We look after sports grounds, golf turf and parks, and we run and repair our own machines.
We need a robotic lawn mower that works unattended, guided by satellite within boundaries set on a map.

1. Volume: 1,500 machines a year.
2. Output: a cut at least 600 mm wide at 0.9 m/s or more.
3. Cutting height set remotely, from 25 mm or lower to 60 mm or higher.
4. Running time: 4.5 hours on one charge, at a mean draw of 260 W.
5. Ground: slopes of 20%, and uneven turf without shaving the humps.
6. Size: it passes a 1.2 m gate, is at most 1.4 m long and stays under 500 mm high. Mass: at most 80 kg.
7. One person changes blades and washes the underside on site, without lifting the whole machine.
8. Two people can lift it, one at each side, with 360 N a side. A stuck machine is pulled out backwards by rope with 230 N.
9. The public walks around it. The blades must stop when it hits something, is lifted or tipped, or when someone presses a stop. It must survive pushing against a kerb at full thrust.
10. It lives outdoors in sun and rain and is hosed down: IP45.
11. It must use our charging stations: 36 V system, 42 V DC at 12 A, through two sprung contacts that face each other. They close on plates about 62 mm apart over their outer faces, centred 152 mm above the ground.
12. Our mechanics must be able to part the main assemblies and change a drive or a cutting motor as a unit.
13. The maker builds outdoor power equipment. It assembles by hand, and its deburring drum takes only small pieces; large ones have to be brushed by hand.

## Design

**1. Loads from turf, kerbs and people**
- A 20% slope at the 80 kg limit pulls back with 80 x 9.81 x 0.196 = 154 N.
- A kerb stops the machine at full thrust. With the drives chosen below that is 2 x 40 N m / 0.175 m = 457 N, taken as 460 N on one front wheel.
- A knock at a creep of 0.3 m/s carries 80 x 0.3² / 2 = 3.6 J.
- Lifting and towing are given: 360 N a side and 230 N.

**2. Drive behind, cutters ahead**
A cutting deck slung between four wheels is the obvious layout, but reaching its blades means lifting or turning up to 80 kg. I put the two driven wheels, battery and main electronics in a rear unit, and the cutters in a front deck on two casters. Only the deck hinges up. The machine steers by the difference of wheel speeds. The battery stands behind the axle and balances the deck, leaving an estimated 90 N on each caster.

**3. Three small discs**
One 600 mm disc takes 600 mm of length. Three 240 mm circles take 355 mm, with the outer discs 220 mm off centre and the middle one 115 mm ahead. With one disc, this 1,241 mm layout would grow to 1,486 mm and miss the limit. The stagger lets the circles overlap by 20 mm across the cut while their tips stay about 8 mm apart. The cut is 2 x (220 + 120) = 680 mm.

Each disc has its own motor, so there is no belt in the grass: 0.5 N m at 2,600 rpm is 136 W. Five free-swinging blades per disc give way to stones. A skid plate turns freely beneath.

**4. Wheel drives that come out sideways**
Each wheel has a bought 36 V, 150 W gearmotor, rated at 20 N m and 55 rpm. On 350 mm wheels that is 1.0 m/s. Two give 2 x 20 / 0.175 = 229 N, which leaves 75 N for rolling resistance on the slope. The 1 N m brake acts through 60:1, far above the 13.5 N m that each wheel needs to hold there.

The shaft is 20 mm stainless steel in two 6004 bearings, in a die-cast housing. The tyre's middle is 31 mm outside the outer bearing, so a 270 N wheel load bends the shaft with 8.4 N m, or 11 MPa. The module enters a sealed tub through an 84 mm opening; the 80 mm gearbox passes it.

**5. A hinge that locks**
A drive unit on one axle would tip at a free hinge. A 10 mm spring plunger, 55 mm from the hinge, locks it for mowing and again at 75 degrees for service. The kerb load acts 173 mm below the hinge: 460 x 0.173 / 0.055 = 1,450 N on the plunger, 18 MPa in shear. Lifting the machine clear by its handles is worse: about 41 kg of rear unit, 0.36 m behind the hinge, gives 2,600 N, or 33 MPa. A Bowden cable pulls the plunger from a knob over the right handle, away from the hinge.

The 5 mm S355 side plates step inward 67.5 mm to reach the hinge. If one caster takes the whole kerb load, the nearer plate carries 460 x 538 / 300 = 825 N. Its 62 mm high arm, less a 6.6 mm bolt hole, then sees 56 N m over 231 mm³, or 241 MPa. The latch, on the right plate alone, adds about 25 MPa. A 4 mm plate would reach 377 MPa from the step alone, past yield.

**6. One carrier sets all three heights**
Three separate lifts could drift apart. One 3 mm steel carrier holds all three motors and trails on two parallel links, 130 mm long. A self-locking actuator moves it 50 mm, from 20 to 70 mm. It has 1,500 N for an estimated 9 kg, or 88 N. Its lower pin runs in 30 mm slots, so a hump can lift the carrier.

**7. The shell feels the collision**
Watching motor current would notice an obstacle only once the wheels push on it. Instead the deck shell floats on four rubber mounts, and magnets in it move over Hall sensors. At about 4 N/mm each, 25 mm of travel absorbs 5 J, more than the creep knock, but only if the drives stop at the first touch: their 229 N would add 5.7 J. Four ultrasonic sensors slow the machine beforehand. The rear bumper slides 12.5 mm against two springs.

The skirt stands 175 mm outside the blade tips at each side. The casters drop 20 mm, which follows hollows and also signals a lift.

**8. Energy, stop and cables**
A 36 V, 49 Ah battery holds 1,764 Wh; the duty needs 4.5 x 260 = 1,170 Wh. The stop button has two contacts. One drops the main contactor, and the other makes every motor board short its motor and lets the wheel brakes close, without software. A magnetic switch at the hinge allows cutting only with the deck down. A tilt sensor, a chip on the deck board that isn't in the model yet, is to stop the discs at 20 degrees. One sealed cable crosses the hinge in a slack loop, with a plug at each end.

**9. Making**
- Covers: injection-moulded ASA, 2.5 to 4 mm thick, with draft; whether 1,500 a year pay for the moulds has to be worked out. Lenses are amber PC.
- Tub, driver box and lids: moulded PP-GF30 with cord grooves in the tub and the box.
- Rims, discs, handles and contact tongue: moulded PA6-GF30.
- Tyres and bumper links: compression-moulded EPDM.
- Axle and motor housings: die-cast A380, with bearing seats turned afterwards.
- Plates and brackets: laser cut and bent, without dedicated tooling but for the caster forks' U die. Small pieces are tumbled. Side plates, rear beam, carrier and coupling guard are brushed.
- Deck frame: sawn box tube with 2 mm walls, drilled in jigs, welded and powder coated.
- Shafts, spindles and pins: turned stainless steel.
- Blades: 22,500 a year, stamped from 420 steel, hardened and ground.

**10. Assembly and service**
1. Boards and contactor go into the tub, then side plates and axle modules from outside.
2. Battery, strap, seal and lid follow.
3. Rear beam with contacts and sensors, brushes and wheels.
4. Body with its panels, console and rear bumper.
5. Separately, the welded frame takes casters, actuator, carrier and driver box, then shell, cover and discs.
6. Two pins, the latch and one plug join the units; the same points part them for repair.

**11. Check against the brief**
- Cut and speed: met, 680 mm against 600 and 1.0 m/s against 0.9.
- Cutting height: met, 20 to 70 mm against 25 to 60. The actuator sets it; its remote command is to be tested.
- Running time: met by calculation at 260 W; the real draw is to be tested.
- Slope: to be tested. The rated pull covers the slope itself, but 75 N is a thin margin for rolling resistance in soft turf, and grip on wet turf is open; if either fails, the drives or the tread must change.
- Uneven turf: to be tested. At the highest setting the carrier can rise only about 7 mm more, by estimate; more room above it has to be worked out.
- Size: met, 1,080 wide, about 1,241 long, 440 high, against 1,200, 1,400 and 500. Mass: met on paper, 72 kg, or 73.4 with the additions in section 12, against 80.
- Blade access: not met. Raising the deck takes about 85 N m by estimate, or 140 N at its front edge. The drive unit then leans forward until the deck's rear skirt stands on the ground. That edge can land on someone's toes, so a fold-down stand must hold the unit up first. Its foot must reach well past the centre of gravity, which with the deck up lies an estimated (31 x 0.44 - 41 x 0.05) / 72 = 0.16 m ahead of the axle, and leave room for the skirt, whose edge swings down to about 29 mm above the ground. Its shape has to be worked out, and its hold tested.
- Lifting: not met. The handles pull through the rubber mounts, with about 300 N of tension in each rear one. The handles are also ahead of the centre of gravity, so the tail hangs when the machine is lifted clear. Loose steel catches must take the pull past the rubber, and a second grip on each side, on the drive unit, must keep the machine level. Their places have to be worked out: the catches must leave the shell its 25 mm of travel, and wheels and bumper cover the drive unit's sides.
- Towing: strength met, 104 MPa in bending and 66 MPa in shear in the S355 rear beam. Without power the wheel brakes stay shut and hold 2 x 60 / 0.175 = 686 N, so 230 N can't roll a dead machine: not met. Each wheel drive needs a hand release from brake and motor that springs back when let go, so that the machine can't run away on a slope. How its pull leaves the sealed tub has to be worked out, and the release tested.
- Kerb: to be tested; on paper the side plates and the plunger hold, but the tub's inserts, which take the plates' 56 N m, have yet to be calculated. A full-speed impact carries 40 J and lands on the shell's ribs or the casters; to be tested. The mounts take only 5 J of it, so it needs buffers, still to be designed.
- Safety stops: provided for a knock, a lifted front and the stop button, and for tipping once the tilt sensor is in; stopping times to be tested. Not met for a lifted tail. The casters alone would notice tipping only if one drops, hence the tilt sensor. Its 20 degrees stand against 11.3 on the 20% slope; whether humps trip it has to be tested. A lifted tail reaches that angle only with the axle 0.76 x sin 20 = 0.26 m up, so a sensor that feels the drive wheels leave the ground has to be worked out. The rear springs take only 0.6 J, and at a creep of 0.3 m/s the other 3.0 J of a reversing knock would land on the beam. Reversing, still at 0.3 m/s in the model, must therefore slow to 0.1 m/s: 80 x 0.1² / 2 = 0.4 J. That is enough only if the drives stop at the first touch, as their 229 N would add 2.9 J over the 12.5 mm; to be tested.
- IP45 and satellite guidance: to be tested. Sun: ASA stands it; the PC lenses and the exposed PA6 parts, such as handles and rims, need UV-stabilised grades, still to be specified.
- Charging station: sizes met, 62.5 mm over the contacts at 152 mm height. The circuit is laid out for 42 V and 12 A; its heating is to be tested. Their screw heads leave 14 mm between them for the station's contacts; to be tested.
- Exchange of assemblies: met; drives and cutting motors come out as units. A wheel drive's leads are unplugged inside the tub, so the body and the lid come off first. A cutting motor lifts out upward, once its blade disc and the deck's cover and shell are off.
- Open: the wide skirt leaves an uncut strip along walls, 200 mm with the handle. The buyer must say whether trimming it by hand will do.

**12. Not yet in the model that follows**
- Holding up its release: lifting catches and grips, service stand, hand release of the wheels, sensor for a lifted tail, tilt sensor, slower reversing, impact buffers, more room above the carrier, UV-stabilised grades. Together they may add 1.4 kg, since 2 x 360 N lift 73.4 kg; to be weighed.

design.py (build123d, millimetres) builds the pieces and their assembly, and ends with product, the parts list, where each made piece names the folder of its shop programs. Its other words: bodies: what moves as one, the first standing still; joins: how the copies of a body hold; joints: a tree, each at 0 in the pose drawn; stops: copies that meet at the end of a range; loops: pins that close a linkage; couples: gears, screws, belts and cables; rolls: how it runs on the floor; springs: their two ends; cables: drawn only; order: each copy with the way it comes from, and how far; show: about six seconds of the product at work; along: threaded on before the wire is fixed; yearly: how many are made in a year; spec: the ratings, loads, sizes and flows of such a product; drives: what moves each axis. Part 1 of 5:

FILE: design.py
"""Robotic lawn mower: a two-wheeled drive unit pushes a three-disc cutting deck on casters. x right, y forward, z up, from the ground under the axle."""
import functools
import math

from build123d import *


# ---------------------------------------------------------------- sizes: the skin
# A cage: rings of corners of the right half, rear to front, from the bottom ring up; how far each corner is rounded; how far each ring is.
BODY_CAGE = (
    (((135, -277, 262), (236, -270, 262), (334, -240, 262), (356, -212, 262), (357, -20, 262), (356, 157, 262), (305, 188, 262), (150, 224, 262)),
     ((135, -263, 324), (222, -256, 325), (313, -218, 334), (353, -152, 360), (353, -20, 385), (353, 110, 368), (294, 164, 364), (150, 210, 364)),
     ((135, -257, 351), (210, -248, 352), (290, -204, 372), (333, -135, 391), (336, -20, 402), (334, 96, 397), (283, 150, 394), (150, 202, 394)),
     ((130, -245, 367), (200, -239, 367), (264, -185, 387), (275, -125, 397), (277, -20, 409), (272, 80, 410), (245, 128, 405), (140, 186, 405)),
     ((110, -214, 395), (169, -210, 395), (207, -164, 405), (214, -110, 412), (216, -20, 420), (213, 66, 418), (195, 108, 413), (125, 160, 412)),
     ((50, -160, 400), (70, -150, 400.4), (82, -135, 401), (88, -100, 402.4), (90, -20, 405.6), (90, 60, 408.8), (85, 100, 410.4), (60, 140, 412))),
    (50, 45, 40, 14, 60, 22, 30, 60), (0, 9, 12, 8, 12, 0))
BUMPER_CAGE = (
    (((135, -270, 74), (347, -286, 74), (352, -210, 74), (354, -110, 74)),
     ((135, -330, 170), (345, -324, 170), (357, -226, 170), (359, -110, 170)),
     ((135, -319, 192), (331, -312, 192), (356, -221, 192), (358, -110, 192)),
     ((135, -305, 255), (319, -296, 255), (355, -210, 255), (357, -110, 255)),
     ((135, -262, 302), (312, -236, 302), (354, -190, 302), (356, -110, 302))),
    (90, 36, 14, 0), (0, 0, 8, 10, 0))
BUMPER_INSIDE = (*BUMPER_CAGE[:2], (0, 5, 8, 10, 0))  # its lowest crease is rounded inside
CONSOLE_CAGE = (
    (((97, -175, 380), (121, -20, 380), (124, 178, 380)),
     ((95, -173, 405), (119, -20, 412), (122, 176, 417)),
     ((88, -166, 412), (114, -20, 413.5), (118, 172, 421)),
     ((95, 2, 412), (104, 40, 417), (108, 163, 423)),
     ((86, 44, 437), (93, 70, 437), (97, 152, 435)),
     ((60, 70, 439), (62, 90, 439), (62, 125, 439))),
    (12, 15, 16), (0, 0, 0, 2, 9, 0))
CONSOLE_INSIDE = (*CONSOLE_CAGE[:2], (0, 5, 0, 2, 9, 0))  # its shoulder is rounded inside
DECK_CAGE = (
    (((330, 205, 54), (340, 199, 54), (424, 199, 54), (516, 292, 54), (515, 560, 54), (504, 795, 54), (503, 822, 54), (488, 898, 54)),
     ((330, 206, 85), (340, 200, 85), (423, 200, 85), (515, 293, 85), (514, 560, 85), (503, 795, 85), (502, 822, 85), (487, 897.4, 85)),
     ((330, 206.2, 92), (340, 206, 92), (420, 206, 92), (513, 297, 92), (513, 560, 92), (502, 795, 92), (501, 822, 92), (486, 897.3, 92)),
     ((330, 207, 116), (340, 207, 116), (419, 207, 115), (511, 298, 112), (509, 560, 111), (500, 795, 115), (500, 822, 115), (485, 897, 116)),
     ((330, 218, 135), (340, 218, 135), (413, 218, 135), (500, 303, 132), (499, 560, 128), (492, 795, 126), (497, 822, 158), (482, 895, 164)),
     ((330, 226, 228), (340, 226, 228), (408, 226, 224), (492, 307, 214), (489, 560, 204), (485, 795, 186), (484, 822, 182), (474, 887, 180)),
     ((250, 253, 300), (325, 255, 308), (398, 257, 320), (462, 318, 320), (467, 560, 288), (466, 790, 263), (465, 815, 260), (459, 868, 256)),
     ((245, 267, 313), (312, 268, 327), (388, 268, 348), (443, 324, 357), (433, 560, 321), (430, 780, 275), (428, 803, 272), (426, 840, 267)),
     ((225, 300, 314), (290, 305, 325), (360, 305, 346), (395, 345, 354), (385, 560, 322), (385, 765, 281), (384, 785, 278), (382, 812, 275)),
     ((170, 340, 308), (190, 340, 308), (215, 340, 308), (235, 380, 305), (235, 560, 291.5), (235, 720, 279.5), (235, 740, 278), (230, 780, 275))),
    (0, 0, 80, 110, 110, 0, 0, 36), (0, 0, 0, 4, 6, 10, 8, 14, 18, 0))
NOSE_CAGE = (
    (((508, 815, 70), (492, 906, 70), (230, 909, 70)),
     ((508, 815, 100), (493, 908, 100), (230, 911, 100)),
     ((505, 815, 150), (490, 906, 150), (230, 909, 150)),
     ((486, 815, 170), (473, 884, 170), (230, 886, 170))),
    (0, 38, 100), (0, 12, 8, 0))
HOOD_CAGE = (
    (((102, 352, 304), (102, 480, 294.4), (84, 552, 289)),
     ((97, 358, 319), (97, 476, 316), (78, 540, 306)),
     ((70, 385, 324), (70, 465, 322), (55, 505, 321))),
    (20, 30, 20), (0, 10, 0))
SHELL_WALL, WALL, PANEL_WALL = 4, 3.5, 3
SEAM, BOND, DRAFT, EDGE_BREAK = 0.8, 0.1, 1.5, 0.3
ROOT_ROUND, SHUT_OFF = 1, 4  # the round at the roots of ribs and bosses; the lean of an edge on which a mould's halves shut

# Side lines (y, z) along which the covers part
ARCH = ((-176, 60), (-172, 84), (-144, 102), (-201, 195), (-197, 244), (-178, 300), (-140, 355), (-20, 370), (104, 358), (147, 272), (153, 60))
ARCH_ROUND = (0, 0, 4, 6, 90, 90, 50, 400, 45, 0, 0)
ARCH_BAND = (14, 1.2)  # the band that edges each arch: width, height
BODY_EDGE = ((-400, 291), (-100, 297), (0, 272), (300, 272))
BUMPER_EDGE = ((-400, 124), (-283, 104), (-172, 85), (-100, 80))
FLOOR = 384  # the sunk floor under panels and console
PANEL_SEAT, SEAT_ROUND = ((-310, 350), (-243, 352), (-205, 364), (-152, FLOOR), (260, FLOOR)), (20, 100, 20)
FINGER_ROUND = 2.5  # in the corners under the two fingers between the panels
WEEP = (14, 0.8)  # channels under the light strip's middle and the hood's nose let water out, and clear their gates: width, depth
PANEL_EDGE = ((-310, 364), (-231, 366), (-205, 372.5), (-174, 386.5), (260, 386.5))
DECK_SEAM = ((150, 266), (255, 266), (279, 301), (465, 291), (575, 238), (734, 223), (950, 211))
SKIRT_EDGE = ((150, 61), (430, 61), (600, 64), (950, 78))
SKIRT_STEP = (328, 67)  # the skirt ends higher between the wheels: half width, height

# Drive unit's covers; outlines are right halves
PANEL_PLAN = ((273, -300), (273, -68), (222, -22), (110, -6))
FRONT_PANEL_PLAN = ((110, 52), (262, 60), (258, 108), (110, 168))
CONSOLE_PLAN = ((98, -176), (122, -20), (125, 179))
PANEL_NOSE = ((77, -300), (265, -204.5), (268.5, -195), (268.5, -169), (300, -169), (300, 0))  # the panel's rear corners end in a land, in a rebate of the light strip
STRIP_PLAN = ((150, -264.5), (230, -236.5), (255, -225), (271.4, -216), (271.4, -170))  # the strip's foot has a land at each end
STRIP_LIP = 0.8  # the rebate's lip is blunt, and stands this far over the panel's lower edge
STRIP_SHELF = ((165, -233), (205, -222), (246, -198), (246, -160))  # under the top panel
GRIP = (162, 371)  # half width and top of the finger notch in the top panel
BADGE_FACE = ((93, -303, 252), (57, -274, 333))
BADGE_BACK = ((209, -274, 252), (65, -254, 340))
BADGE_EDGE, BADGE_HALF = ((-271.6, 292), (-258.8, 349)), 170  # the badge ends a seam short of the body's wall
BADGE_WINDOW = ((135, 280), (135, 297), (123, 297), (63, 341))  # and slides into this when the bumper yields
LIP = ((207, 81), (240, 106))  # the bumper's low middle part (x, z)
RECESS = ((186, 235), (194, 197), (400, 195), (400, 236))  # corner recess (x, z)
RECESS_BACK = ((150, -275), (302, -275), (340, -244), (420, -228))
POCKET = ((58, 102), (88, 169), (89, 191))
POCKET_BACK, POCKET_WINDOW = -266, (40, 109, 182)
FLAP = ((88, 180), (94, 234))
FLAP_FLOOR = ((-318, 170), (-303, 240))
FLAP_SEAM, GROOVE = ((86, 197), (90, 231)), 1.2  # the flap is moulded with the bumper, and its seam is a groove
LINK_W, SLOT_W = 18, 21
LINKS = {"inner": (136, 346, 271, ((-259, 332), (-274, 308), (-279, 282))),  # x, slot's top, slot's foot, the link's bow (y, z)
         "outer": (304, 352, 278, ((-207, 337), (-229, 315), (-244, 288)))}
LINK_T, LINK_TAB, LINK_RIBS = 6, 27, 11
LINK_PILOTS = {"inner": 19.6, "outer": 35}
STOP_HALF, STOP_Y, STOP_TRAVEL, STOP_WALL = 60, (5, 72), 3, 2.5
STOP_WELL, STOP_WELL_FLOOR = 72, ((-10, 413), (14, 413), (104, 466))  # the console is sunk beside the button: half width, side line
STOP_AT = (0, 46)
PANEL_POSTS = ((165, -138), (205, -65))
FRONT_PANEL_POSTS = ((155, 112), (225, 82))
CONSOLE_POSTS = ((72, -120), (72, 125))
BUTTON_AT, BUTTON_Z, BUTTON_D = (28, -105), 412, 22  # main switch and park button
ANTENNA_AT, HARNESS_AT = (0, 122), (0, -35)
BODY_DRAIN, COVER_DRAIN, DRAIN_D = (0, 10), (0, 526), 10  # drilled where the sprue stood

# Deck's covers
SCOOP = ((492, 582), (473, 455), (472, 380), (447, 296), (560, 335), (560, 560))
SCOOP_FLOOR, SCOOP_ROUND = 163, (0, 200, 150, 8, 0, 0)
HANDLE = ((540, 500), (497, 582), (491, 578), (491, 545), (436, 545), (436, 497), (500, 497), (515, 484), (515, 372), (503, 322), (484, 302), (398, 302), (398, 267), (458, 267), (524, 294), (540, 372))
HANDLE_ROUND = (60, 2, 0, 0, 5, 5, 10, 10, 100, 30, 12, 5, 5, 10, 50, 120)
HANDLE_LEAN, HANDLE_TIP = 13, 30
HANDLE_Z, HANDLE_POSTS = (213, 243), ((452, 518), (416, 284))
HANDLE_RIBS = (390, 420, 450, 480)
NOSE_END, NOSE_SCREWS, NOSE_SCREW_Z = 836, (130, 400), 103
LENS_PLAN, LENS_H = ((375, 763), (560, 763), (560, 940), (375, 940)), 16
DOME, DOME_ROUND, DOME_TOP, DOME_BROW = ((432, 545), (432, 840)), 24, 267, (805, 257)  # raised over the driver box and the casters
BUMP_RIBS, BUMP_TRAVEL = (225, 280, 345), 25  # the shell yields so far before these ribs land on the frame
NOTCH, NOTCH_FLOOR = ((192, 150), (192, 345)), 168  # room for the coupling
TOWER_HALF, TOWER_END = 34, 500  # window for the height actuator
RELEASE_AT, RELEASE_D = (420, 255), 12  # the latch's knob, over the right handle
COVER_POSTS = ((235, 305, 301), (225, 665, 268), (375, 650, 283), (200, 856, 241))
HOOD_POSTS = ((62, 385), (62, 482))
SONAR_X, SONAR_Z, SONAR_D, SONAR_HOLE = (110, 360), 131, 18, 18.5  # in the front bumper, where they see a foot

# ---------------------------------------------------------------- sizes: standard parts
BIG, SMALL = (4.8, 3.8, 9.5, 5.4), (2.9, 2.3, 6, 3.3)  # screws for plastics: diameter, pilot hole, boss, clearance hole
B6004, B6001, B6000, B625 = (20, 42, 12), (12, 28, 8), (10, 26, 8), (5, 16, 5)  # ball bearings: bore, outside, width
TIGHT, TIGHT_IN_PLASTIC = 0.02, 0.08  # how much smaller the seat of a pressed outer ring is; in metal that is N7
PITCH = {3: 0.5, 4: 0.7, 5: 0.8, 6: 1, 8: 1.25}
HEADS = {3: (5.5, 2.5), 4: (7, 3), 5: (8.5, 4), 6: (10, 5), 8: (13, 6)}  # ISO 4762: head, key
WHEEL_SPRING, DISC_SPRING = (40, 20.4, 1, 1.6), (20, 10.2, 0.8, 1)  # DIN 2093 C40 and B20, free 2.3 and 1.35: outside, bore, thickness, fitted height
BUTTONS = {3: (5.7, 2), 4: (7.6, 2.5), 6: (10.5, 4), 8: (14, 5)}  # ISO 7380
NUTS = {3: (5.5, 4), 4: (7, 5), 5: (8, 6.2), 6: (10, 7), 8: (13, 9.2)}  # ISO 10511: flats, height
SIDES = (-1, 1)

# ---------------------------------------------------------------- sizes: the wheels
WHEEL_R, TYRE_W, TREAD, LUGS, LUG = 175, 76, 4, 28, (27, 12)  # a lug's length in the middle and at the side
AXLE_X = 220  # the side plates' outer face; heights along the axle count from here
RING_R, RING_IN, RING_H = 154, 139, 127  # the rim's grey ring and its outer face
TAB = ((118, 30), (141, 41))  # the ring's three tabs: radius and half width, inner and outer
TAB_BUMP = ((148, 44), (159, 31))
DRUM_R, DRUM_END, WEB_H, RIM_RIBS, RIM_ROUND = 151, 49, 110, 9, 1.2
TYRE_MIDDLE = DRUM_END + TYRE_W / 2 - 4
CAP_CROWN, CAP_WALL, CAP_SKIRT, CAP_BEAD, CAP_BEAD_H = 6, 2.5, 42, 0.6, 122
HOOK_R, HOOK_CATCH = CAP_SKIRT - CAP_BEAD - 0.3, CAP_BEAD_H + 0.3
CAP_FIELD = ((58, 27), (90, 78), (108, 72), (131, 24))  # sunk field between two spokes
CAP_SPOKE = ((58, 15), (122, 30))  # ramp in each spoke
CAP_EYE = 35

# ---------------------------------------------------------------- sizes: inside the drive unit
TUB_PLAN, TUB_ROUND, TUB_Z = ((152, -232), (152, -180), (200, -125), (200, 160)), 20, (85, 290)
TUB_SCREWS = ((50, -247), (140, -246), (178, -173), (215, -112), (215, -58), (215, 58), (215, 142), (150, 175), (50, 175))
TUB_FLOOR = TUB_Z[0] + WALL
FLANGE_W, FLANGE_T, CORD, CORD_RIB = 21, 4, 4, 2.7  # the sponge cord is squeezed by a third
LID_STEP, LID_TOP, LID_TOWER = 316, 362, ((150, -150), (190, -115), (190, 152))
LID_RESTS = ((150, -40), (165, 75))
LID_SOCKETS = ((-130, -198), (130, -198))
LID_Z = TUB_Z[1] + CORD_RIB
SIDE_T, SPIGOT, AXLE_PCD = 5, 84, 116
SIDE_BOSSES = ((122, 215), (0, 97), (0, 268))  # the last two lead the wheel's overhang into the tub's floor and flange
SPIGOT_D, SPIGOT_PASS = SPIGOT - 0.1, SPIGOT + 1.6  # the O-ring passes the side plate untouched
PLATE_X = AXLE_X - SIDE_T
GEAR_D, GEAR_L, GEAR_PCD, WHEEL_RATIO = 80, 78, 66, 60
WHEEL_MOTOR_D, WHEEL_MOTOR_L, BRAKE_L = 70, 66, 28
AXLE_BACK, AXLE_END, AXLE_FLANGE = -20, 68, 7
AXLE_BEARINGS, AXLE_SEAL = (2, 46), 61
AXLE_RING = (-16, 3.2, 1.9)  # O-ring groove in the spigot: place, width, depth
GEAR_BACK = AXLE_BACK - GEAR_L
MOTOR_BACK = GEAR_BACK - WHEEL_MOTOR_L
SHAFT_D, SHAFT_COLLAR, SHAFT_HEX, SHAFT_IN, SHAFT_NECK = 20, 26, 17, -44, 70
SHAFT_CLIP = (AXLE_BEARINGS[1] + B6004[2], 19, 1.3)  # circlip groove: place, diameter, width
SHAFT_END, SHAFT_TAP = WEB_H + WHEEL_SPRING[3], (8, 18)  # the washer seats on the end, and a disc spring under it clamps the rim
BATTERY, BATTERY_Y, BATTERY_Z = (220, 160, 204), -134, 96
STRAP_T, STRAP_W, STRAP_SCREW, STRAP_BOSS, PAD_T, PAD_ROOM = 2, 100, (130, 40), 44, 4, 2.8
STRAP_X = BATTERY[0] / 2 + 0.5
CONTACTOR, CONTACTOR_EARS, CONTACTOR_POSTS, CONTACTOR_Z, FUSE_BAR = (40, 46, 52), 31, 11, TUB_FLOOR + 16, 3
BEAM_T, BEAM_Z, BEAM_BOLTS = 4, (196, 236), 14
BUMPER_GUIDES, GUIDE_D = ((205, 216, 25), (54, 144, 16)), 10  # the rear bumper slides on four spacers: x, z, length
GUIDE_HOLE, GUIDE_SLOT = GUIDE_D + 0.8, GUIDE_D + 4  # slots on the lower two let it rock without wedging
BEAM_Y = RECESS_BACK[0][1] + BUMPER_GUIDES[0][2]  # the rear beam's back
REAR_TRAVEL = BEAM_Y - POCKET_BACK - WALL
BUMPER_SPRING = (1.2, 16, 3, 28, BUMPER_GUIDES[0][2] - WALL)  # wire, outside, coils, free and fitted length: 12 N, and 35 N pressed in
REAR_SENSOR, REAR_MAGNET_Y, REAR_POST = (125, 216), BEAM_Y - 36, 24
TONGUE_HALF, TONGUE_Z, TONGUE_L, TOW_Z = 30, (126, 178), 42, 112
TONGUE_SCREWS = (TONGUE_Z[0] + 10, TONGUE_Z[1] - 10)
GROMMET = (10, 14, 18)  # bore, hole, rim
CONTACT, CONTACT_T, CONTACT_SCREWS = (24, 36), 1.5, ((-10, 0), (10, 0))
BRUSH_Y, BRUSH_Z, BRUSH_X, BRUSH_R, BRUSH_L, BRACKET_T = -208, 135, 258, 40, 66, 3  # the bristles reach 3 mm into the tread
BRUSH_START, BRACKET_SHELF = 9, 188  # the brush's inner end; the bracket's step
BRUSH_ROWS, ROW_TUFTS = 4, 14
BOARD_T, BOARD_DEPTH, BOARD_INSET, BOARD_HOLE, BOARD_ROUND, BOARD_BOSS = 1.6, 92, 5, 3.2, 3, 8
MAIN_BOARD_W, SMALL_BOARD_W, FUSE_PEG = 196, 80, (-69.6, -23.25, 2.4)
TUB_BOARDS_Y, TUB_DRIVER_X, BOARD_RIBS = 92, 143, (-29, 33)  # two ribs back the main board where plugs are pushed in
SOCKET_AT, VENT_AT = (-60, 235), (60, 235)
RECEIVER, RECEIVER_AT, RECEIVER_EARS = (100, 70, 18), (0, 60), 58
STOP_EARS, STOP_STEM, STOP_STEM_TOP = 22, 10, 437
STOP_BODY, STOP_STEM_LOW, STOP_SKIRT = 38, 5, (40, 404)  # the skirt is cut away for cables: half width, height

# ---------------------------------------------------------------- sizes: the coupling
HINGE, HINGE_PIN, HINGE_GROOVE, HINGE_BUSH_D, SERVICE = (310, 235), 12, 11.5, 14, 75
ARM_X, JOG_Y, JOG_ANGLE, ARM_Z = 150, 160, 45, (188, 250)
LATCH_R, LATCH_ANGLE, LATCH_PIN, LATCH_TRAVEL, LATCH_THREAD = 55, 160, 10, 10, 33
LUG_T, FORK_GAP = 5, (3.5, 4.5)  # from the arm's middle to the inner and the outer lug
INNER_LUG_X, OUTER_LUG_X = ARM_X - FORK_GAP[0] - LUG_T, ARM_X + FORK_GAP[1]
LATCH_BOSS = (32, LATCH_THREAD - LUG_T + 1)  # the pulled pin ends 1 mm inside its lug
LATCH_SLOT = (LATCH_PIN + 1.8, LATCH_PIN + 0.3)  # long toward the hinge, for the weldment's scatter
PIN_GRIP = 2 * LUG_T + sum(FORK_GAP) + 0.2
GUARD_T, GUARD_HALF, GUARD_FLOOR, GUARD_TOP = 2, 194, 158, 286  # a steel pan shuts the coupling's well off from the blades
GUARD_EDGE = ((234, 166), (240, 228), (252, 255), (266, 262), (282, GUARD_TOP))  # its sides end 10 mm inside the shell
GUARD_SCREWS, GUARD_NOTCH = (100, 178), (60, 16, 215)  # notches for the cables: x, width, floor

# ---------------------------------------------------------------- sizes: inside the deck
FRAME_TOP, TUBE_H, TUBE_WALL, TUBE_R = 200, 40, 2, 4
FRONT_TUBE, REAR_TUBE, RAIL = (790, 60, 420), (345, 30, 345), (150, 30)  # y, width, half length; the rails' x and width
FRAME_LOW = FRAME_TOP - TUBE_H
RAIL_ENDS = (REAR_TUBE[0] + REAR_TUBE[1] / 2, FRONT_TUBE[0] - FRONT_TUBE[1] / 2)
SHELL_MOUNTS, MOUNT_D, MOUNT_H = ((320, REAR_TUBE[0]), (310, FRONT_TUBE[0])), 25, 40  # about 4 N/mm each in shear
BUMP_SENSOR, LIFT_SENSOR, MAGNET_Z, MAGNET_D, MAGNET_H = (250, FRONT_TUBE[0]), (355, FRONT_TUBE[0]), 228, 10, 4
SENSOR_EARS, STEEL_PILOT = 15, 4
SHELL_CABLE_HOLE, SHELL_CABLE_D, NOSE_WALL = (0, 585), 24, 897.2
CASTER_X, CASTER_R, CASTER_W, TRAIL = 388, 62, 44, 28
CASTER_HUB_R, CASTER_BUSH, CASTER_DROP = 52, (8.2, B6001[0] - 0.02, 16), 20  # each caster drops into a hollow; both drop when the mower is lifted
SLEEVE_D, SLEEVE_Z, SLEEVE_ROOF = 40, (140, 210), 199
LOWER_BUSH, UPPER_BUSH = (25, 28, 35, 1.5, 16), (16, 18, 24, 1, 12)  # bore, outside, flange, its thickness, length
STEM_FOOT, STEM_COLLAR, STEM_STEP, STEM_PLAY, STEM_TAP = 20, 34, 173, 0.06, (5, 16)
CASTER_SPRING = (1.8, 23, 9, 76, SLEEVE_ROOF - STEM_STEP)  # 54 N, and 32 N dropped; the 90 N on a caster keep it at its upper stop
STEM_TOP, STEM_MAGNET = SLEEVE_Z[1] + UPPER_BUSH[3] + CASTER_DROP, (32, 7, 2.5)  # a pot magnet is the lower stop: outside, height, floor
CASTER_WEB, CASTER_WEB_ROUND = 3.4, 1.7
CASTER_BOSS, CASTER_PLAY = 20, 0.1  # half the hub's length; end play at each side
FORK_T, FORK_IN, FORK_TOP = 4, 60, 132
CUT_LOW, CUT_HIGH = 20, 70
DISCS = ((-220, 425), (0, 540), (220, 425))
DISC_R, BLADE_PIVOT, BLADES, BLADE = 104, 93, 5, (35, 18, 0.6)
BLADE_HOLE, BLADE_TAIL, SKID_R, SKID_T = 5.4, 8, 84, 1.5
BEVEL = 20
HEAD_DROP = 53  # from the motor's flange down to the blades
HEAD_Z, CARRIER_T = CUT_HIGH + HEAD_DROP, 3
DISC_LOW = -HEAD_DROP + 0.9  # the underside of the disc's rim
LINK_L, LINK_HALF, LINK_SHEET, LINK_EYE, LINK_PIN, PIVOT_T = 130, 99, 2.5, 12, 10, 3
LINK_BUSH_D, LINK_PIN_HOLE, LINK_PIN_PLAY = 12, 10.1, 0.04
PIVOT_Y, PIVOT_Z = 742, (112, 153)
RISE = (CUT_HIGH - CUT_LOW) / 2
LINK_ANGLE = math.degrees(math.asin(RISE / LINK_L))
CARRIER_PIVOT_Y = PIVOT_Y - LINK_L * math.cos(math.radians(LINK_ANGLE))
LINK_SHIM = 1  # chosen from 0 to 2 at each side, to suit the weldment
PIVOT_X = LINK_HALF + 1.3 + LINK_SHIM  # the lugs' inner face: the bush's flange, end play and the shim
LINK_WEB = LINK_EYE + 3  # from the pivots to the web's inner face
PIN_CLIP = (PIVOT_X + PIVOT_T + 1, 9.6, 1.1)  # circlip groove: place, diameter, width
PIN_END = PIN_CLIP[0] + 4
ACTUATOR_Y, ACTUATOR_FOOT, ACTUATOR_L, CLEVIS_HALF, CLEVIS_T = 430, 143, 155, 11, 4
ACTUATOR_TOP = ACTUATOR_FOOT + ACTUATOR_L
FLOAT, FLOAT_WINDOW = 30, (54, 24)  # the carrier hangs in slots, and rides up over a hump by so much
POT_D, POT_H, NOSE_D, NOSE_L, POT_PCD, CAP_PCD = 70, 38, 38, 24, 94, 76
STATOR_D, STATOR_Z, STATOR_L, ROTOR_BORE = 60, 12, 10, 33
SPINDLE_D, SPINDLE_END, SPINDLE_FLAT, SPINDLE_BEARINGS = 10, -40, -28, (-20, 34)
SPINDLE_COLLAR = (SPINDLE_BEARINGS[0] + B6000[2], STATOR_Z - 3, 14)  # from, to, diameter
SPINDLE_SEAT, ROTOR_PRESS, SPINDLE_TAP, FLAT_AT = 12, 0.04, (5, 14), 4.2
HUB_D, HUB_TOP, STATOR_SEAT = ROTOR_BORE - 0.03, STATOR_Z + STATOR_L + 2, STATOR_D + 0.05  # both rings are bonded
CAP_TOP, CAP_GLANDS = 46, ((0, -21), (0, 21))  # for the phases and for the Hall lead
POT_RING = (POT_H - 4.5, 2, 1.15)  # O-ring groove in the cap's pilot: place, width, depth
CAP_PILOT, PRELOAD_ROOM, BONDED_SEAT = 6, 1, B6000[1] + 0.02  # the lower bearing is bonded; a wave spring presses on the upper one
DISC_HUB = (SPINDLE_END + 2 * DISC_SPRING[3], SPINDLE_BEARINGS[0])  # the clamp seats on the spindle's end, and two disc springs press the hub on the inner ring
SKID_Z, SKID_PCD, SKID_BUMP, SKID_EYE = -55, 36, 10.5, 13.4
SKID_FACE = SKID_Z - SKID_T
SKID_BEARING = SKID_FACE - B625[2]  # shut in between the hub's shoulder and the plate
CLAMP, CLAMP_Z = (5.3, 8, 22), (SKID_FACE, SKID_Z + 1, SPINDLE_END - 2, SPINDLE_END)  # bore, neck, flange; a cone joins the last two
BOX_PLAN, BOX_ROUND, BOX_Z, BOX_ROOF = ((177, 645), (177, 775)), 10, (FRAME_TOP, 247), 260  # 44 mm over the boards, for plugs and their wires
BOX_FLOOR = BOX_Z[0] + PANEL_WALL
BOX_LID_Z = BOX_Z[1] + CORD_RIB
BOX_SCREWS = ((48, 630), (131, 630), (192, 710), (131, 790), (48, 790))
BOX_FEET = ((RAIL[0], 626), (196, 770))
BOX_SOCKETS, BOX_SOCKET_Z = {"disc 1": -126, "shell": -84, "actuator": -42, "supply": 0, "disc 2": 42, "frame": 84, "disc 3": 126}, 220
BOX_BOARDS, BOX_BOARDS_Y = (-126, -42, 42, 126), 722
BOX_VENT_AT, BOX_VENT_HOLE = (22, 230), 12.5  # a breather in the front wall, so that the box draws no water as it cools


# ---------------------------------------------------------------- helpers
def tan(degrees):
    return math.tan(math.radians(degrees))


def polar(radius, degrees):
    return radius * math.cos(math.radians(degrees)), radius * math.sin(math.radians(degrees))


def swung(centre, radius, degrees):
    return centre[0] + polar(radius, degrees)[0], centre[1] + polar(radius, degrees)[1]


def pairs(xs):
    """Places along x, and their mirror images."""
    return [*xs, *(-x for x in reversed(xs))]


def both(half):
    """A whole outline from its right half."""
    return [*half, *((-p[0], *p[1:]) for p in reversed(half) if p[0])]


def flipped(points):
    return [(-p[0], *p[1:]) for p in reversed(points)]


def place(at, way=(0, 0, 1), x_dir=None):
    """A place whose z points along way."""
    return Location(Plane(at, x_dir=x_dir or ((0, 0, 1) if abs(Vector(way).normalized().X) > 0.9 else (1, 0, 0)), z_dir=way))


def blended(lines, sizes):
    """Polylines with each corner rounded over its size: their control points, and the indices of each straight or curved span."""
    count = len(sizes)
    sides = [sum((line[(k + 1) % count] - line[k]).length for line in lines) / len(lines) for k in range(count)]
    net, spans = [[] for _ in lines], []
    for k, size in enumerate(sizes):
        start = len(net[0])
        for line, row in zip(lines, net):
            toward = lambda j, side: line[k] + (line[j % count] - line[k]) * min(size / sides[side], 0.8 if not sizes[j % count] else 0.46)
            row += [toward(k - 1, k - 1), line[k], toward(k + 1, k)] if size else [line[k]]
        spans += [[start, start + 1, start + 2]] * bool(size) + [[len(net[0]) - 1, len(net[0])]]
    spans[-1][1] = 0
    return net, spans


@functools.cache
def cage_net(cage, inset=0):
    """The control net of a cage's smooth surface, set in by inset, and its spans round and up."""
    rings, corners, creases = cage
    rows, around = blended([[Vector(p) for p in both(ring)] for ring in rings], [*corners, *corners[::-1]])
    columns, upward = blended(list(zip(*rows)), creases)
    rows, net = list(zip(*columns)), []
    for j, row in enumerate(rows):
        net.append([])
        for i, p in enumerate(row):
            ups = [rows[k + 1][i] - rows[k][i] for k in (j - 1, j) if 0 <= k < len(rows) - 1]
            normals = [way.cross(up).normalized() for way in (p - row[i - 1], row[(i + 1) % len(row)] - p) for up in ups]
            mean = sum(normals, Vector()).normalized()
            net[-1].append(p - mean * (inset * len(normals) / sum(mean.dot(n) for n in normals)))
    for k in (0, -1):  # both end rings stay flat, and sink by the inset
        (_, y0, z0), (_, y1, z1) = rings[k][0], rings[k][-1]
        normal = Vector(0, (z0 - z1) / (y1 - y0), 1)
        for i, p in enumerate(net[k]):
            way = net[1][i] - p if k == 0 else Vector(0, 0, 1)
            net[k][i] = p + way * ((Vector(0, y0, z0 - inset) - p).dot(normal) / way.dot(normal))
    return net, around, upward[:-1]


@functools.cache
def skin(cage, inset=0):
    """The solid that a cage encloses; with inset, the room inside a wall of that thickness."""
    net, around, upward = cage_net(cage, inset)
    faces = [Face.make_bezier_surface([[net[j][i] for i in span] for j in rise]) for rise in upward for span in around]
    ends = [Face(Wire([Edge.make_bezier(*(row[i] for i in span)) for span in around])) for row in (net[0], net[-1])]
    return Solid(Shell(faces + ends))


def outline(points, radii=0):
    """A flat face from its corners, with one radius for all or one for each."""
    radii = radii if isinstance(radii, (list, tuple)) else [radii] * len(points)
    spots, edges, ends = [Vector(p) for p in points], [], []
    for k, (p, r) in enumerate(zip(spots, radii)):
        a, b = (spots[k - 1] - p).normalized(), (spots[(k + 1) % len(spots)] - p).normalized()
        half = math.radians(a.get_angle(b)) / 2
        ends.append((p + a * (r / math.tan(half)), p + b * (r / math.tan(half))))
        if r:
            edges.append(Edge.make_three_point_arc(ends[-1][0], p + (a + b).normalized() * (r / math.sin(half) - r), ends[-1][1]))
    edges += [Edge.make_line(ends[k - 1][1], ends[k][0]) for k in range(len(spots))]
    face = Face(Wire(edges))
    return face if face.normal_at().Z > 0 else -face


def sense(points):
    """1 if the corners run anticlockwise, else -1."""
    return math.copysign(1, sum(p[0] * q[1] - p[1] * q[0] for p, q in zip(points, [*points[1:], points[0]])))


def grown(points, by):
    """The corners of an outline, moved out by so much."""
    turn = sense(points)
    spots, out = [Vector(p) for p in points], []
    for k, p in enumerate(spots):
        a, b = (Vector(d.Y, -d.X).normalized() * turn for d in (p - spots[k - 1], spots[(k + 1) % len(spots)] - p))
        out.append(tuple(p + (a + b) * (by / (1 + a.dot(b))))[:2])
    return out


def drafted(points, radii, base, end, draft=DRAFT, grow=0, on=Plane.XY):
    """An outline with round corners at the level base, grown by grow and drawn to the level end, narrowing by draft."""
    radii = radii if isinstance(radii, (list, tuple)) else [radii] * len(points)
    turns = [(Vector(p) - Vector(points[k - 1])).cross(Vector(points[(k + 1) % len(points)]) - Vector(p)).Z * sense(points) for k, p in enumerate(points)]
    faces = [on.offset(level) * outline(grown(points, by), [r and max(r + math.copysign(1, t) * by, 0.5) for r, t in zip(radii, turns)])
             for level, by in ((base, grow), (end, grow - abs(end - base) * tan(draft)))]
    return Solid.make_loft([face.outer_wire() for face in faces], ruled=True) if draft else Solid.extrude(faces[0], on.z_dir * (end - base))


def oblong(x0, x1, y0, y1):
    return [(x0, y0), (x1, y0), (x1, y1), (x0, y1)]


def block(x0, x1, y0, y1, z0, z1):
    return Solid.make_box(x1 - x0, y1 - y0, z1 - z0, Plane((x0, y0, z0)))


def across(points, radii=0, half=700):
    """A side outline (y, z) drawn across the whole machine."""
    return Solid.extrude(Plane.YZ.offset(-half) * outline(points, radii), (2 * half, 0, 0))


def below(line, lift=0, radii=(), floor=-50):
    """All that lies under a side line (y, z), lifted square to itself; radii round its first corners."""
    return across(grown([*line, (line[-1][0], floor), (line[0][0], floor)], lift), (0, *radii, *[0] * (len(line) + 1 - len(radii))))


def turned(points, radii=0):
    """A half section (radius, height) turned about z."""
    return Solid.revolve(Plane.XZ * outline(points, radii), 360, Axis.Z)


def sharp_edges(shape, hollow=True, least=50):
    """The edges at which a shape's faces turn by more than so many degrees: those in its hollow corners, or those on its ridges."""
    sides, found = {}, ShapeList()
    for face in shape.faces():
        for edge in face.edges():
            sides.setdefault(edge, []).append(face)
    for edge, faces in sides.items():
        a, b = (face.normal_at(edge @ 0.5) for face in (faces[0], faces[-1]))
        if a.get_angle(b) > least and (a.cross(b).dot(edge % 0.5) < 0) == hollow:
            found.append(edge)
    return found


def at_level(edges, *levels, axis=Axis.Z):
    """Those of the edges that lie wholly at one of the levels."""
    return ShapeList(e for e in edges if any(all(abs((e @ t).dot(axis.direction) - level) < 0.01 for t in (0, 0.5, 1)) for level in levels))


def higher(edges, level):
    return edges.filter_by_position(Axis.Z, level, math.inf)


def steep(edges):
    return edges.filter_by(lambda edge: abs((edge % 0.5).Z) > 0.9)


def round_about(edges, spots, reach):
    """Those of the edges that lie within reach of one of the places in plan."""
    return edges.filter_by(lambda edge: any(math.dist(tuple(edge @ 0.5)[:2], spot[:2]) < reach for spot in spots))


def rounded(solid, radius, level, axis=Axis.Z):
    """A solid with the edges of its face at a level rounded."""
    return solid.fillet(radius, at_level(solid.edges(), level, axis=axis))


def ridge_round(wall, inset=0):
    """Where a wall turns, it is rounded with half its thickness inside and a wall more outside: the radius at a depth under a ridge."""
    return 1.5 * wall - inset


def hollow_round(wall, inset=0):
    """And the radius at a depth under a hollow corner."""
    return 0.5 * wall + inset


def pin(at, d, length, way=(0, 0, 1), draft=0.5):
    """A round post or core pin from at along way, which narrows by draft."""
    return Solid.make_cone(d / 2, d / 2 - length * tan(draft), length, Plane(at, z_dir=way)) if draft else Solid.make_cylinder(d / 2, length, Plane(at, z_dir=way))


def allowance(angle, radius, t):
    """The length of flat that a bend takes."""
    return math.radians(abs(angle)) * (radius + (0.38 if radius <= t else 0.43) * t)


def folded(flat, t, base=(0, 0), bends=()):
    """A flat blank of thickness t, bent along each (from, to, angle, radius); a positive angle folds up."""
    sheet = Solid.extrude(flat.face(), (0, 0, t))
    for start, end, angle, radius in reversed(bends):
        a, b, width = Vector(start), Vector(end), allowance(angle, radius, t)
        out = Vector(0, 0, 1).cross(b - a).normalized()
        out *= math.copysign(1, out.dot(a - Vector(base)))
        up, back = Vector(0, 0, t), out * (width / 2)
        section = Face(Wire.make_polygon([a - back, b - back, b - back + up, a - back + up]))
        still, flange = sorted((sheet - Solid.extrude(section, back * 2)).solids(), key=lambda s: not s.is_inside(Vector(base) + up / 2))
        axis = Axis(a - back + Vector(0, 0, t + radius if angle > 0 else -radius), out.cross(Vector(0, 0, math.copysign(1, angle))))
        sheet = still + Solid.revolve(section, abs(angle), axis) + flange.translate(back * -2).rotate(axis, abs(angle))
    return sheet


def blank(points, radii=0, holes=()):
    """A flat outline with round holes (x, y, diameter)."""
    with BuildSketch() as flat:
        add(outline(points, radii))
        for x, y, d in holes:
            with Locations((x, y)):
                Circle(d / 2, mode=Mode.SUBTRACT)
    return flat.sketch


def around(count, radius, start=0):
    return [polar(radius, start + 360 * k / count) for k in range(count)]


def ring(bore, outside, z0, z1):
    return turned(oblong(bore / 2, outside / 2, z0, z1))


def hexagon(flats, z0, z1, turn=0):
    return Solid.extrude(Plane.XY.offset(z0) * outline(around(6, flats / math.sqrt(3), turn)), (0, 0, z1 - z0))


# ---------------------------------------------------------------- patterns of holes
TUB_BOARDS = ((0, TUB_BOARDS_Y, MAIN_BOARD_W), *((s * TUB_DRIVER_X, TUB_BOARDS_Y, SMALL_BOARD_W) for s in SIDES))
SIDE_BOLTS = [(y, WHEEL_R + z) for y, z in around(4, AXLE_PCD / 2, 45)] + list(SIDE_BOSSES)
STRAP_SCREWS = [(s * STRAP_SCREW[0], BATTERY_Y + t * STRAP_SCREW[1], TUB_FLOOR + STRAP_BOSS) for s in SIDES for t in SIDES]
CONTACTOR_SCREWS = [(0, s * CONTACTOR_EARS, CONTACTOR_Z) for s in SIDES]
LID_HOLES = [*((x, y, LID_STEP) for x, y in LID_SOCKETS), (*HARNESS_AT, LID_TOP)]
BEAM_BOLT_SPOTS = [(BRUSH_Y + s * BEAM_BOLTS, sum(BEAM_Z) / 2) for s in SIDES]
BRUSH_SCREWS = around(4, 14, 45)
LATCH = swung(HINGE, LATCH_R, LATCH_ANGLE)
REAR_SENSOR_SCREWS = both([(REAR_SENSOR[0] + s * SENSOR_EARS, REAR_SENSOR[1]) for s in SIDES])
SENSOR_SCREWS = both([spot for s in SIDES for spot in ((BUMP_SENSOR[0] + s * SENSOR_EARS, BUMP_SENSOR[1]), (LIFT_SENSOR[0], LIFT_SENSOR[1] + s * SENSOR_EARS))])
TOP, UNDER, FRONT, BACK, RIGHT, LEFT = (0, 0, 1), (0, 0, -1), (0, 1, 0), (0, -1, 0), (1, 0, 0), (-1, 0, 0)
FRONT_TUBE_HOLES = [*((x, y - FRONT_TUBE[0], STEEL_PILOT, TOP) for x, y in (*both(BOX_FEET[1:]), *SENSOR_SCREWS)),
                    *both([(SHELL_MOUNTS[1][0], 0, 9, TOP), (SHELL_MOUNTS[1][0], 0, 18, UNDER), *((CASTER_X, 0, SLEEVE_D + 0.3, wall) for wall in (TOP, UNDER))])]
REAR_TUBE_HOLES = both([(SHELL_MOUNTS[0][0], 0, 9, TOP), (SHELL_MOUNTS[0][0], 0, 18, UNDER), *((x, 0, STEEL_PILOT, BACK) for x in GUARD_SCREWS)])
RAIL_HOLES = both([(BOX_FEET[0][1] - sum(RAIL_ENDS) / 2, 0, STEEL_PILOT, TOP)])
CARRIER_PIVOTS = [(CARRIER_PIVOT_Y, z + RISE) for z in PIVOT_Z]
POT_EARS, CAP_SCREWS = around(3, POT_PCD / 2, -90), around(3, CAP_PCD / 2, 90)
BLADE_SPOTS = around(BLADES, BLADE_PIVOT, 90)
SKID_SCREWS = around(3, SKID_PCD / 2, 90)


# ---------------------------------------------------------------- covers of the drive unit
def height(cage, x, y):
    """How high a cage's skin lies over a place."""
    return max(p.Z for p, _ in skin(cage).find_intersection_points(Axis((x, y, 0), (0, 0, 1))))


def boss(end, length, way=(0, 0, 1), screw=BIG):
    """A screw boss from its free end to its root."""
    return pin(end, screw[2], length, way, draft=-1)


def pilot(end, depth, way=(0, 0, 1), screw=BIG):
    return pin(end, screw[1] + 0.1, depth, way)


def hung(cage, spots, wall):
    """Bosses that hang from a skin down to their spots, and their pilot holes."""
    lengths = [height(cage, x, y) - z for x, y, z in spots]
    return [boss(p, n - wall / 2) for p, n in zip(spots, lengths)], [pilot(p, n - 0.7 * wall) for p, n in zip(spots, lengths)]


def sunk(plan, radius, grow=0):
    """The room of a panel: its plan, opening upward."""
    return drafted(plan, radius, 340, 450, -DRAFT, grow)


def slot(kind, side, grow=0):
    """The slot of a bumper link in the body."""
    x, top = LINKS[kind][:2]
    return drafted(oblong(side * x - SLOT_W / 2, side * x + SLOT_W / 2, -300, -170), 0, 280, top + grow, 0.8, grow)


def under_seat(lift=0):
    return below(PANEL_SEAT, lift, SEAT_ROUND)


@functools.cache
def body_form(inset=0):
    rooms = sunk(both(PANEL_PLAN), 0, inset) + [sunk(plan, 0, inset) for plan in (both(CONSOLE_PLAN), FRONT_PANEL_PLAN, flipped(FRONT_PANEL_PLAN))]
    rooms = rooms.fillet(hollow_round(WALL, inset) + 1, steep(sharp_edges(rooms, False, 10)))
    if inset:  # the fingers' corners are rounded inside only
        rooms = rooms.fillet(FINGER_ROUND + WALL - inset, steep(sharp_edges(rooms)))
    rooms -= under_seat(-inset)
    return skin(BODY_CAGE, inset) - rooms.fillet(hollow_round(WALL, inset), sharp_edges(rooms, False).filter_by_position(Axis.Z, 0, FLOOR + 1))


def arch_bands(cage):
    width, high = ARCH_BAND
    return [skin(cage, -high) & drafted(ARCH, ARCH_ROUND, s * 325, s * 400, 0, width, Plane.YZ) for s in SIDES]


def body_openings(grow=0):
    """What is open toward the ground: arches, lower edge, the links' slots and the badge's window."""
    window = drafted(both(BADGE_WINDOW), 0, 300, 230, 0, grow, Plane.XZ) & drafted(oblong(-150, 150, -295, -235), 0, 270, 350, 3)
    return [across(grown(ARCH, grow), ARCH_ROUND), below(BODY_EDGE, grow), *(slot(kind, s, grow) for kind in LINKS for s in SIDES), window]


def link_seat(kind, side):
    x, _, _, bow = LINKS[kind]
    return side * x, bow[0][0] + LINK_TAB, bow[0][1] + 1


def body_moulding():
    form, room = body_form(), body_form(WALL)
    brow = higher(sharp_edges(form, False), FLOOR).filter_by_position(Axis.Y, CONSOLE_PLAN[2][1] - 15, CONSOLE_PLAN[2][1] + 5)  # ahead of the console
    with BuildPart() as body:
        add([form.fillet(ridge_round(WALL), brow), *arch_bands(BODY_CAGE)])
        add(room.fillet(ridge_round(WALL, WALL), higher(sharp_edges(room, False, 25), 300)), mode=Mode.SUBTRACT)
        add(drafted(oblong(-WEEP[0] / 2, WEEP[0] / 2, -270, -240), 0, 370, 345, 10, 3) - under_seat(-WEEP[1]), mode=Mode.SUBTRACT)
        for opening in body_openings():
            add(opening, mode=Mode.SUBTRACT)
        seats = [link_seat(kind, s) for kind in LINKS for s in SIDES]
        add([boss(p, 60) & skin(BODY_CAGE, WALL / 2) if abs(p[0]) > PANEL_PLAN[0][0] else boss(p, 60) & under_seat(-WALL / 2) for p in seats])
        fillet(round_about(sharp_edges(body.part), seats, 7), ROOT_ROUND)
        add([pilot(link_seat(kind, s), LINK_PILOTS[kind]) for kind in LINKS for s in SIDES], mode=Mode.SUBTRACT)
        with BuildSketch(Plane.XY.offset(FLOOR)):
            with Locations(*both([*PANEL_POSTS, *FRONT_PANEL_POSTS, *CONSOLE_POSTS]), *[(STOP_AT[0] + s * STOP_EARS, STOP_AT[1]) for s in SIDES]):
                Circle(BIG[3] / 2)
            with Locations(ANTENNA_AT):
                Circle(6.3)
            with Locations(HARNESS_AT):
                Circle(25)
            with Locations((0, BUTTON_AT[1])):
                SlotCenterToCenter(2 * BUTTON_AT[0], 32)
        extrude(amount=-WALL, taper=DRAFT, mode=Mode.SUBTRACT)
    return body.part


def make_body():
    with BuildPart() as body:
        add(body_moulding())
        with Locations((*BODY_DRAIN, FLOOR)):
            Hole(DRAIN_D / 2, 2 * WALL)
    return body.part


@functools.cache
def body_sheet():
    return skin(BODY_CAGE) - skin(BODY_CAGE, PANEL_WALL)


def panel_plan(plan, grow=0):
    """A panel's own outline, a seam inside its room and narrowing upward."""
    return drafted(plan, 0, 340, 450, 1, grow - SEAM + 1.5)


def grip_notch(grow=0):
    return drafted(oblong(-GRIP[0], GRIP[0], -300, -215), 0, 350, GRIP[1] + grow, 10, grow + 2)


def console_room(grow=0):
    return drafted(both([*CONSOLE_PLAN[:2], (CONSOLE_PLAN[2][0], 200)]), (12, 0, 0, 0, 0, 12), 340, 450, -1, grow - 0.5)


def panel_nose(draft, grow=0):
    return drafted(both(PANEL_NOSE), 0, 360, 430, draft, grow)


def make_top_panel():
    posts, holes = hung(BODY_CAGE, [(x, y, FLOOR) for x, y in both(PANEL_POSTS)], PANEL_WALL)
    with BuildPart() as panel:
        add(body_sheet() & panel_plan(both(PANEL_PLAN)) & panel_nose(0.5))
        add([below(PANEL_EDGE), console_room()], mode=Mode.SUBTRACT)
        add(grip_notch(), mode=Mode.SUBTRACT)
        add(posts)
        add(holes, mode=Mode.SUBTRACT)
    return panel.part


@functools.cache
def make_front_panel_right():
    posts, holes = hung(BODY_CAGE, [(x, y, FLOOR) for x, y in FRONT_PANEL_POSTS], PANEL_WALL)
    with BuildPart() as panel:
        add(body_sheet() & panel_plan(FRONT_PANEL_PLAN))
        add(console_room(), mode=Mode.SUBTRACT)
        add(posts)
        add(holes, mode=Mode.SUBTRACT)
    return panel.part


def make_front_panel_left():
    with BuildPart() as panel:
        add(mirror(make_front_panel_right(), Plane.YZ, mode=Mode.PRIVATE))
    return panel.part


def strip_room(inset=PANEL_WALL):
    return skin(BODY_CAGE, inset) & below(PANEL_EDGE, 0.6 - inset)


def make_light_strip():
    with BuildPart() as strip:
        add(skin(BODY_CAGE) & panel_plan(both(STRIP_PLAN)) & below(PANEL_EDGE, STRIP_LIP))
        add(panel_nose(-0.5, 0.2) - below(PANEL_EDGE, -0.3), mode=Mode.SUBTRACT)
        add(strip_room(), mode=Mode.SUBTRACT)
        add([under_seat(BOND), sunk(both(STRIP_SHELF), 0)], mode=Mode.SUBTRACT)
    return strip.part


def well(spot, top, wall, inset=0, seat=10):
    """A screw's well from its flat seat at spot up to top; with inset, the wall round it."""
    (x, y, z), radius = spot, hollow_round(wall, inset)
    return rounded(pin((x, y, z - inset), seat + 2 * radius, top - z + inset, draft=-DRAFT), radius, z - inset)


def console_form(inset=0):
    hollow = drafted(oblong(-STOP_WELL, STOP_WELL, 0, 60), 0, 405, 444, -20, inset) - below(STOP_WELL_FLOOR, -inset)
    hollow = hollow.fillet(hollow_round(PANEL_WALL, inset), sharp_edges(hollow, False).filter_by_position(Axis.Z, 0, 443))
    form = skin(CONSOLE_INSIDE if inset else CONSOLE_CAGE, inset)
    if inset == PANEL_WALL:  # the rear bevel stays sharp outside
        form = form.fillet(PANEL_WALL, higher(sharp_edges(form, False, 42), 405).sort_by(Axis.Y)[:1])
    return form - hollow - [well((x, y, FLOOR + PANEL_WALL), 450, PANEL_WALL, inset) for x, y in both(CONSOLE_POSTS)]


def stop_window(grow=0):
    return drafted(oblong(-STOP_HALF, STOP_HALF, *STOP_Y), 5, 395, 450, -0.5, grow + 0.8)


def make_console():
    with BuildPart() as console:
        add(console_form())
        add(console_form(PANEL_WALL), mode=Mode.SUBTRACT)
        fillet(round_about(sharp_edges(console.part), both(CONSOLE_POSTS), 13), ridge_round(PANEL_WALL, PANEL_WALL))
        split(bisect_by=Plane.XY.offset(FLOOR))
        add(stop_window(), mode=Mode.SUBTRACT)
        add([pin((x, y, FLOOR + 4), BIG[3], 6, (0, 0, -1)) for x, y in both(CONSOLE_POSTS)], mode=Mode.SUBTRACT)
        add([pin((x, y, BUTTON_Z + 5), BUTTON_D + 0.5, 12, (0, 0, -1)) for x, y in both([BUTTON_AT])], mode=Mode.SUBTRACT)
    return console.part


def stop_form(inset=0):
    slope = ((-20, 404), (STOP_Y[0], 416), (39, 440), (STOP_Y[1] + 20, 440))
    walls = drafted(oblong(-STOP_HALF, STOP_HALF, *STOP_Y), 5, FLOOR + STOP_TRAVEL - inset, 445, 1, 0.2 - inset)
    return walls & across(grown([*slope, (slope[-1][0], 370), (slope[0][0], 370)], -inset), (0, 0, 18 - inset, 0, 0, 0))


def stop_notch(grow=0):
    """Leaves the skirt's two ends as feet, which land on the body and take a heavy hand off the switch."""
    half, top = STOP_SKIRT
    return drafted(oblong(-half, half, STOP_Y[0] - 9, STOP_Y[1] + 9), 0, top + grow, FLOOR - 9, -5, grow)


def make_stop_button():
    with BuildPart() as button:
        add(stop_form())
        room = stop_form(STOP_WALL)
        add([room.fillet(hollow_round(STOP_WALL), higher(sharp_edges(room, False), STOP_SKIRT[1])), stop_notch()], mode=Mode.SUBTRACT)
        add(pin((*STOP_AT, STOP_STEM_TOP - 10), STOP_STEM + 4, 14, draft=-1) & stop_form(1))
        fillet(round_about(sharp_edges(button.part), [STOP_AT], STOP_STEM), ROOT_ROUND)
        add(pin((*STOP_AT, STOP_STEM_TOP - 10), STOP_STEM + 2 * BOND, 10, draft=0), mode=Mode.SUBTRACT)  # socket on the switch's stem
    return button.part

def badge(inset=0):
    """The raised shield in the middle of the bumper."""
    wires = []
    for (x0, y0, z0), (x1, y1, z1), shift, radius in ((*BADGE_FACE, inset, 8), (*BADGE_BACK, inset, 10)):
        plane = Plane((0, y0 + shift, z0), x_dir=(1, 0, 0), z_dir=(0, z0 - z1, y1 - y0))
        corners = grown(both([(x0, 0), (x1, math.hypot(y1 - y0, z1 - z0))]), -inset * (0.6 if radius < 10 else 1.1))
        wires.append((plane * outline(corners, (0, radius - inset, radius - inset, 0))).outer_wire())
    return Solid.make_loft(wires, ruled=True)


def bumper_form(inset=0):
    recess = drafted(RECESS, (8, 8, 0, 0), 345, 200, 1, inset, Plane.XZ) & drafted([*RECESS_BACK, (420, -360), (150, -360)], (0, 50, 40, 0, 0, 0), 150, 260, 0, inset)
    pocket = drafted(both(POCKET), 4, 340, -POCKET_BACK - inset, 2, inset + 1, Plane.XZ)
    flap = drafted(both(FLAP), (0, 6, 6, 0), 340, 290, 2, inset + 1, Plane.XZ) & across(grown([*FLAP_FLOOR, (-350, 240), (-350, 170)], inset))
    hollow = hollow_round(WALL, inset)
    recess = recess.fillet(hollow, sharp_edges(recess, False).filter_by(lambda edge: edge.bounding_box().min.Y > -300 and edge.center().X < 390))
    pocket = rounded(pocket, hollow, POCKET_BACK + inset, Axis.Y)
    flap = flap.fillet(hollow, flap.faces().sort_by(Axis.Y)[-1].edges())
    trunk = (skin(BUMPER_INSIDE, inset) if inset else skin(BUMPER_CAGE) + arch_bands(BUMPER_CAGE)) & below(BODY_EDGE, inset / 2 - SEAM)
    form = trunk + badge(inset) - [recess, recess.mirror(Plane.YZ)] - (pocket + flap)
    if inset == WALL:  # the edges that show stay sharp, and are rounded inside only
        form = form.fillet(ridge_round(WALL, inset), sharp_edges(form, False).filter_by_position(Axis.Y, -400, -230).filter_by_position(Axis.Z, LIP[0][1], BADGE_FACE[0][2] - 9))
    return form


def bumper_openings(grow=0):
    """What is open toward the front: the arches, the lower edge and the badge's back."""
    low = drafted(both([(420, 40), (420, 140), (290, 140), *LIP[::-1]]), 0, 350, 100, 1, grow + 1.3, Plane.XZ)
    return [across(grown([*ARCH[:7], (-60, 355), (-60, 60)], grow), (*ARCH_ROUND[:6], 0, 0, 0)), low & below(BUMPER_EDGE, grow),
            across(grown([*BADGE_EDGE, (-230, BADGE_EDGE[1][1]), (-230, BADGE_EDGE[0][1] - 3)], grow), half=BADGE_HALF)]


def bumper_slots(grow=0):
    return [drafted(oblong(s * x - SLOT_W / 2, s * x + SLOT_W / 2, foot, 310), 0, 200, 310, -1, grow - 1, Plane.XZ) for x, _, foot, _ in LINKS.values() for s in SIDES]


def flap_seam():
    rims = [drafted(both(FLAP_SEAM), 4, 315, 300, draft, grow, Plane.XZ) for draft, grow in ((1, 0.3), (-1, -GROOVE - 0.3))]
    return (rims[0] - rims[1]) & across(grown([*FLAP_FLOOR, (-350, 240), (-350, 170)], 1))


def make_rear_bumper():
    half, low, high = POCKET_WINDOW
    with BuildPart() as bumper:
        add(bumper_form())
        add(bumper_form(WALL), mode=Mode.SUBTRACT)
        for opening in bumper_openings():
            add(opening, mode=Mode.SUBTRACT)
        add(bumper_slots(), mode=Mode.SUBTRACT)
        add(drafted(oblong(-half, half, low, high), 4, -POCKET_BACK + 1, -POCKET_BACK - 5, on=Plane.XZ), mode=Mode.SUBTRACT)
        add(flap_seam(), mode=Mode.SUBTRACT)
        add([pin((x, BEAM_Y - length - 1, z), GUIDE_HOLE, 6, FRONT) for x, z, length in both(BUMPER_GUIDES[:1])], mode=Mode.SUBTRACT)
        add([drafted(oblong(x - GUIDE_HOLE / 2, x + GUIDE_HOLE / 2, z - GUIDE_SLOT / 2, z + GUIDE_SLOT / 2), 5, length + 1 - BEAM_Y, length - 5 - BEAM_Y, 0.5, on=Plane.XZ)
             for x, z, length in both(BUMPER_GUIDES[1:])], mode=Mode.SUBTRACT)
        posts = [(x, REAR_MAGNET_Y, z) for x, z in both([REAR_SENSOR])]  # for the magnets
        add([pin(p, MAGNET_D + 5, 2 * REAR_POST, BACK, -1) & skin(BUMPER_CAGE, WALL / 2) for p in posts])
        fillet(sharp_edges(bumper.part).filter_by(lambda edge: any(math.dist(tuple(edge @ 0.5)[::2], p[::2]) < MAGNET_D for p in posts)), ROOT_ROUND)
        add([pin(p, MAGNET_D + 2 * BOND, MAGNET_H, BACK, 0) for p in posts] + [pin(p, MAGNET_D - 2, REAR_POST, BACK) for p in posts], mode=Mode.SUBTRACT)
    return bumper.part


def bumper_link(kind):
    """A ribbed rubber link, drawn in its side plane; its tab is screwed to the body and its tongue lies free in a slot of the bumper."""
    top, middle, foot = [(y - LINKS[kind][3][0][0], z - LINKS[kind][3][0][1] - 1) for y, z in LINKS[kind][3]]
    with BuildPart() as link:
        with BuildSketch():
            with BuildLine():
                bow = ThreePointArc(top, middle, foot)
                Polyline(foot, (foot[0] + 9, foot[1] - 6), (foot[0] + 15, foot[1] - 2), (foot[0] + LINK_T + 1, foot[1] + 4))
                ThreePointArc((foot[0] + LINK_T + 1, foot[1] + 4), (middle[0] + LINK_T, middle[1] - 2), (top[0] + LINK_T, -5))
                Polyline((top[0] + LINK_T, -5), (LINK_TAB + 8, -5), (LINK_TAB + 8, 0), (1, 0), top)
            make_face()
            with Locations(*[bow @ ((k + 1) / (LINK_RIBS + 1)) for k in range(LINK_RIBS)]):
                Circle(1.1, mode=Mode.SUBTRACT)
        extrude(amount=LINK_W / 2, both=True)
        add(pin((LINK_TAB, 1, 0), BIG[3], 7, (0, -1, 0), 0), mode=Mode.SUBTRACT)
    return link.part


def make_inner_bumper_link():
    return bumper_link("inner")


def make_outer_bumper_link():
    return bumper_link("outer")


# ---------------------------------------------------------------- covers of the deck
def on_line(line, y):
    """The height of a side line at y."""
    (y0, z0), (y1, z1) = next(pair for pair in zip(line, line[1:]) if y <= pair[1][0])
    return z0 + (z1 - z0) * (y - y0) / (y1 - y0)


def saddle(y):
    ring = DECK_CAGE[0][-1]
    return on_line([ring[0][1:], ring[-1][1:]], y)
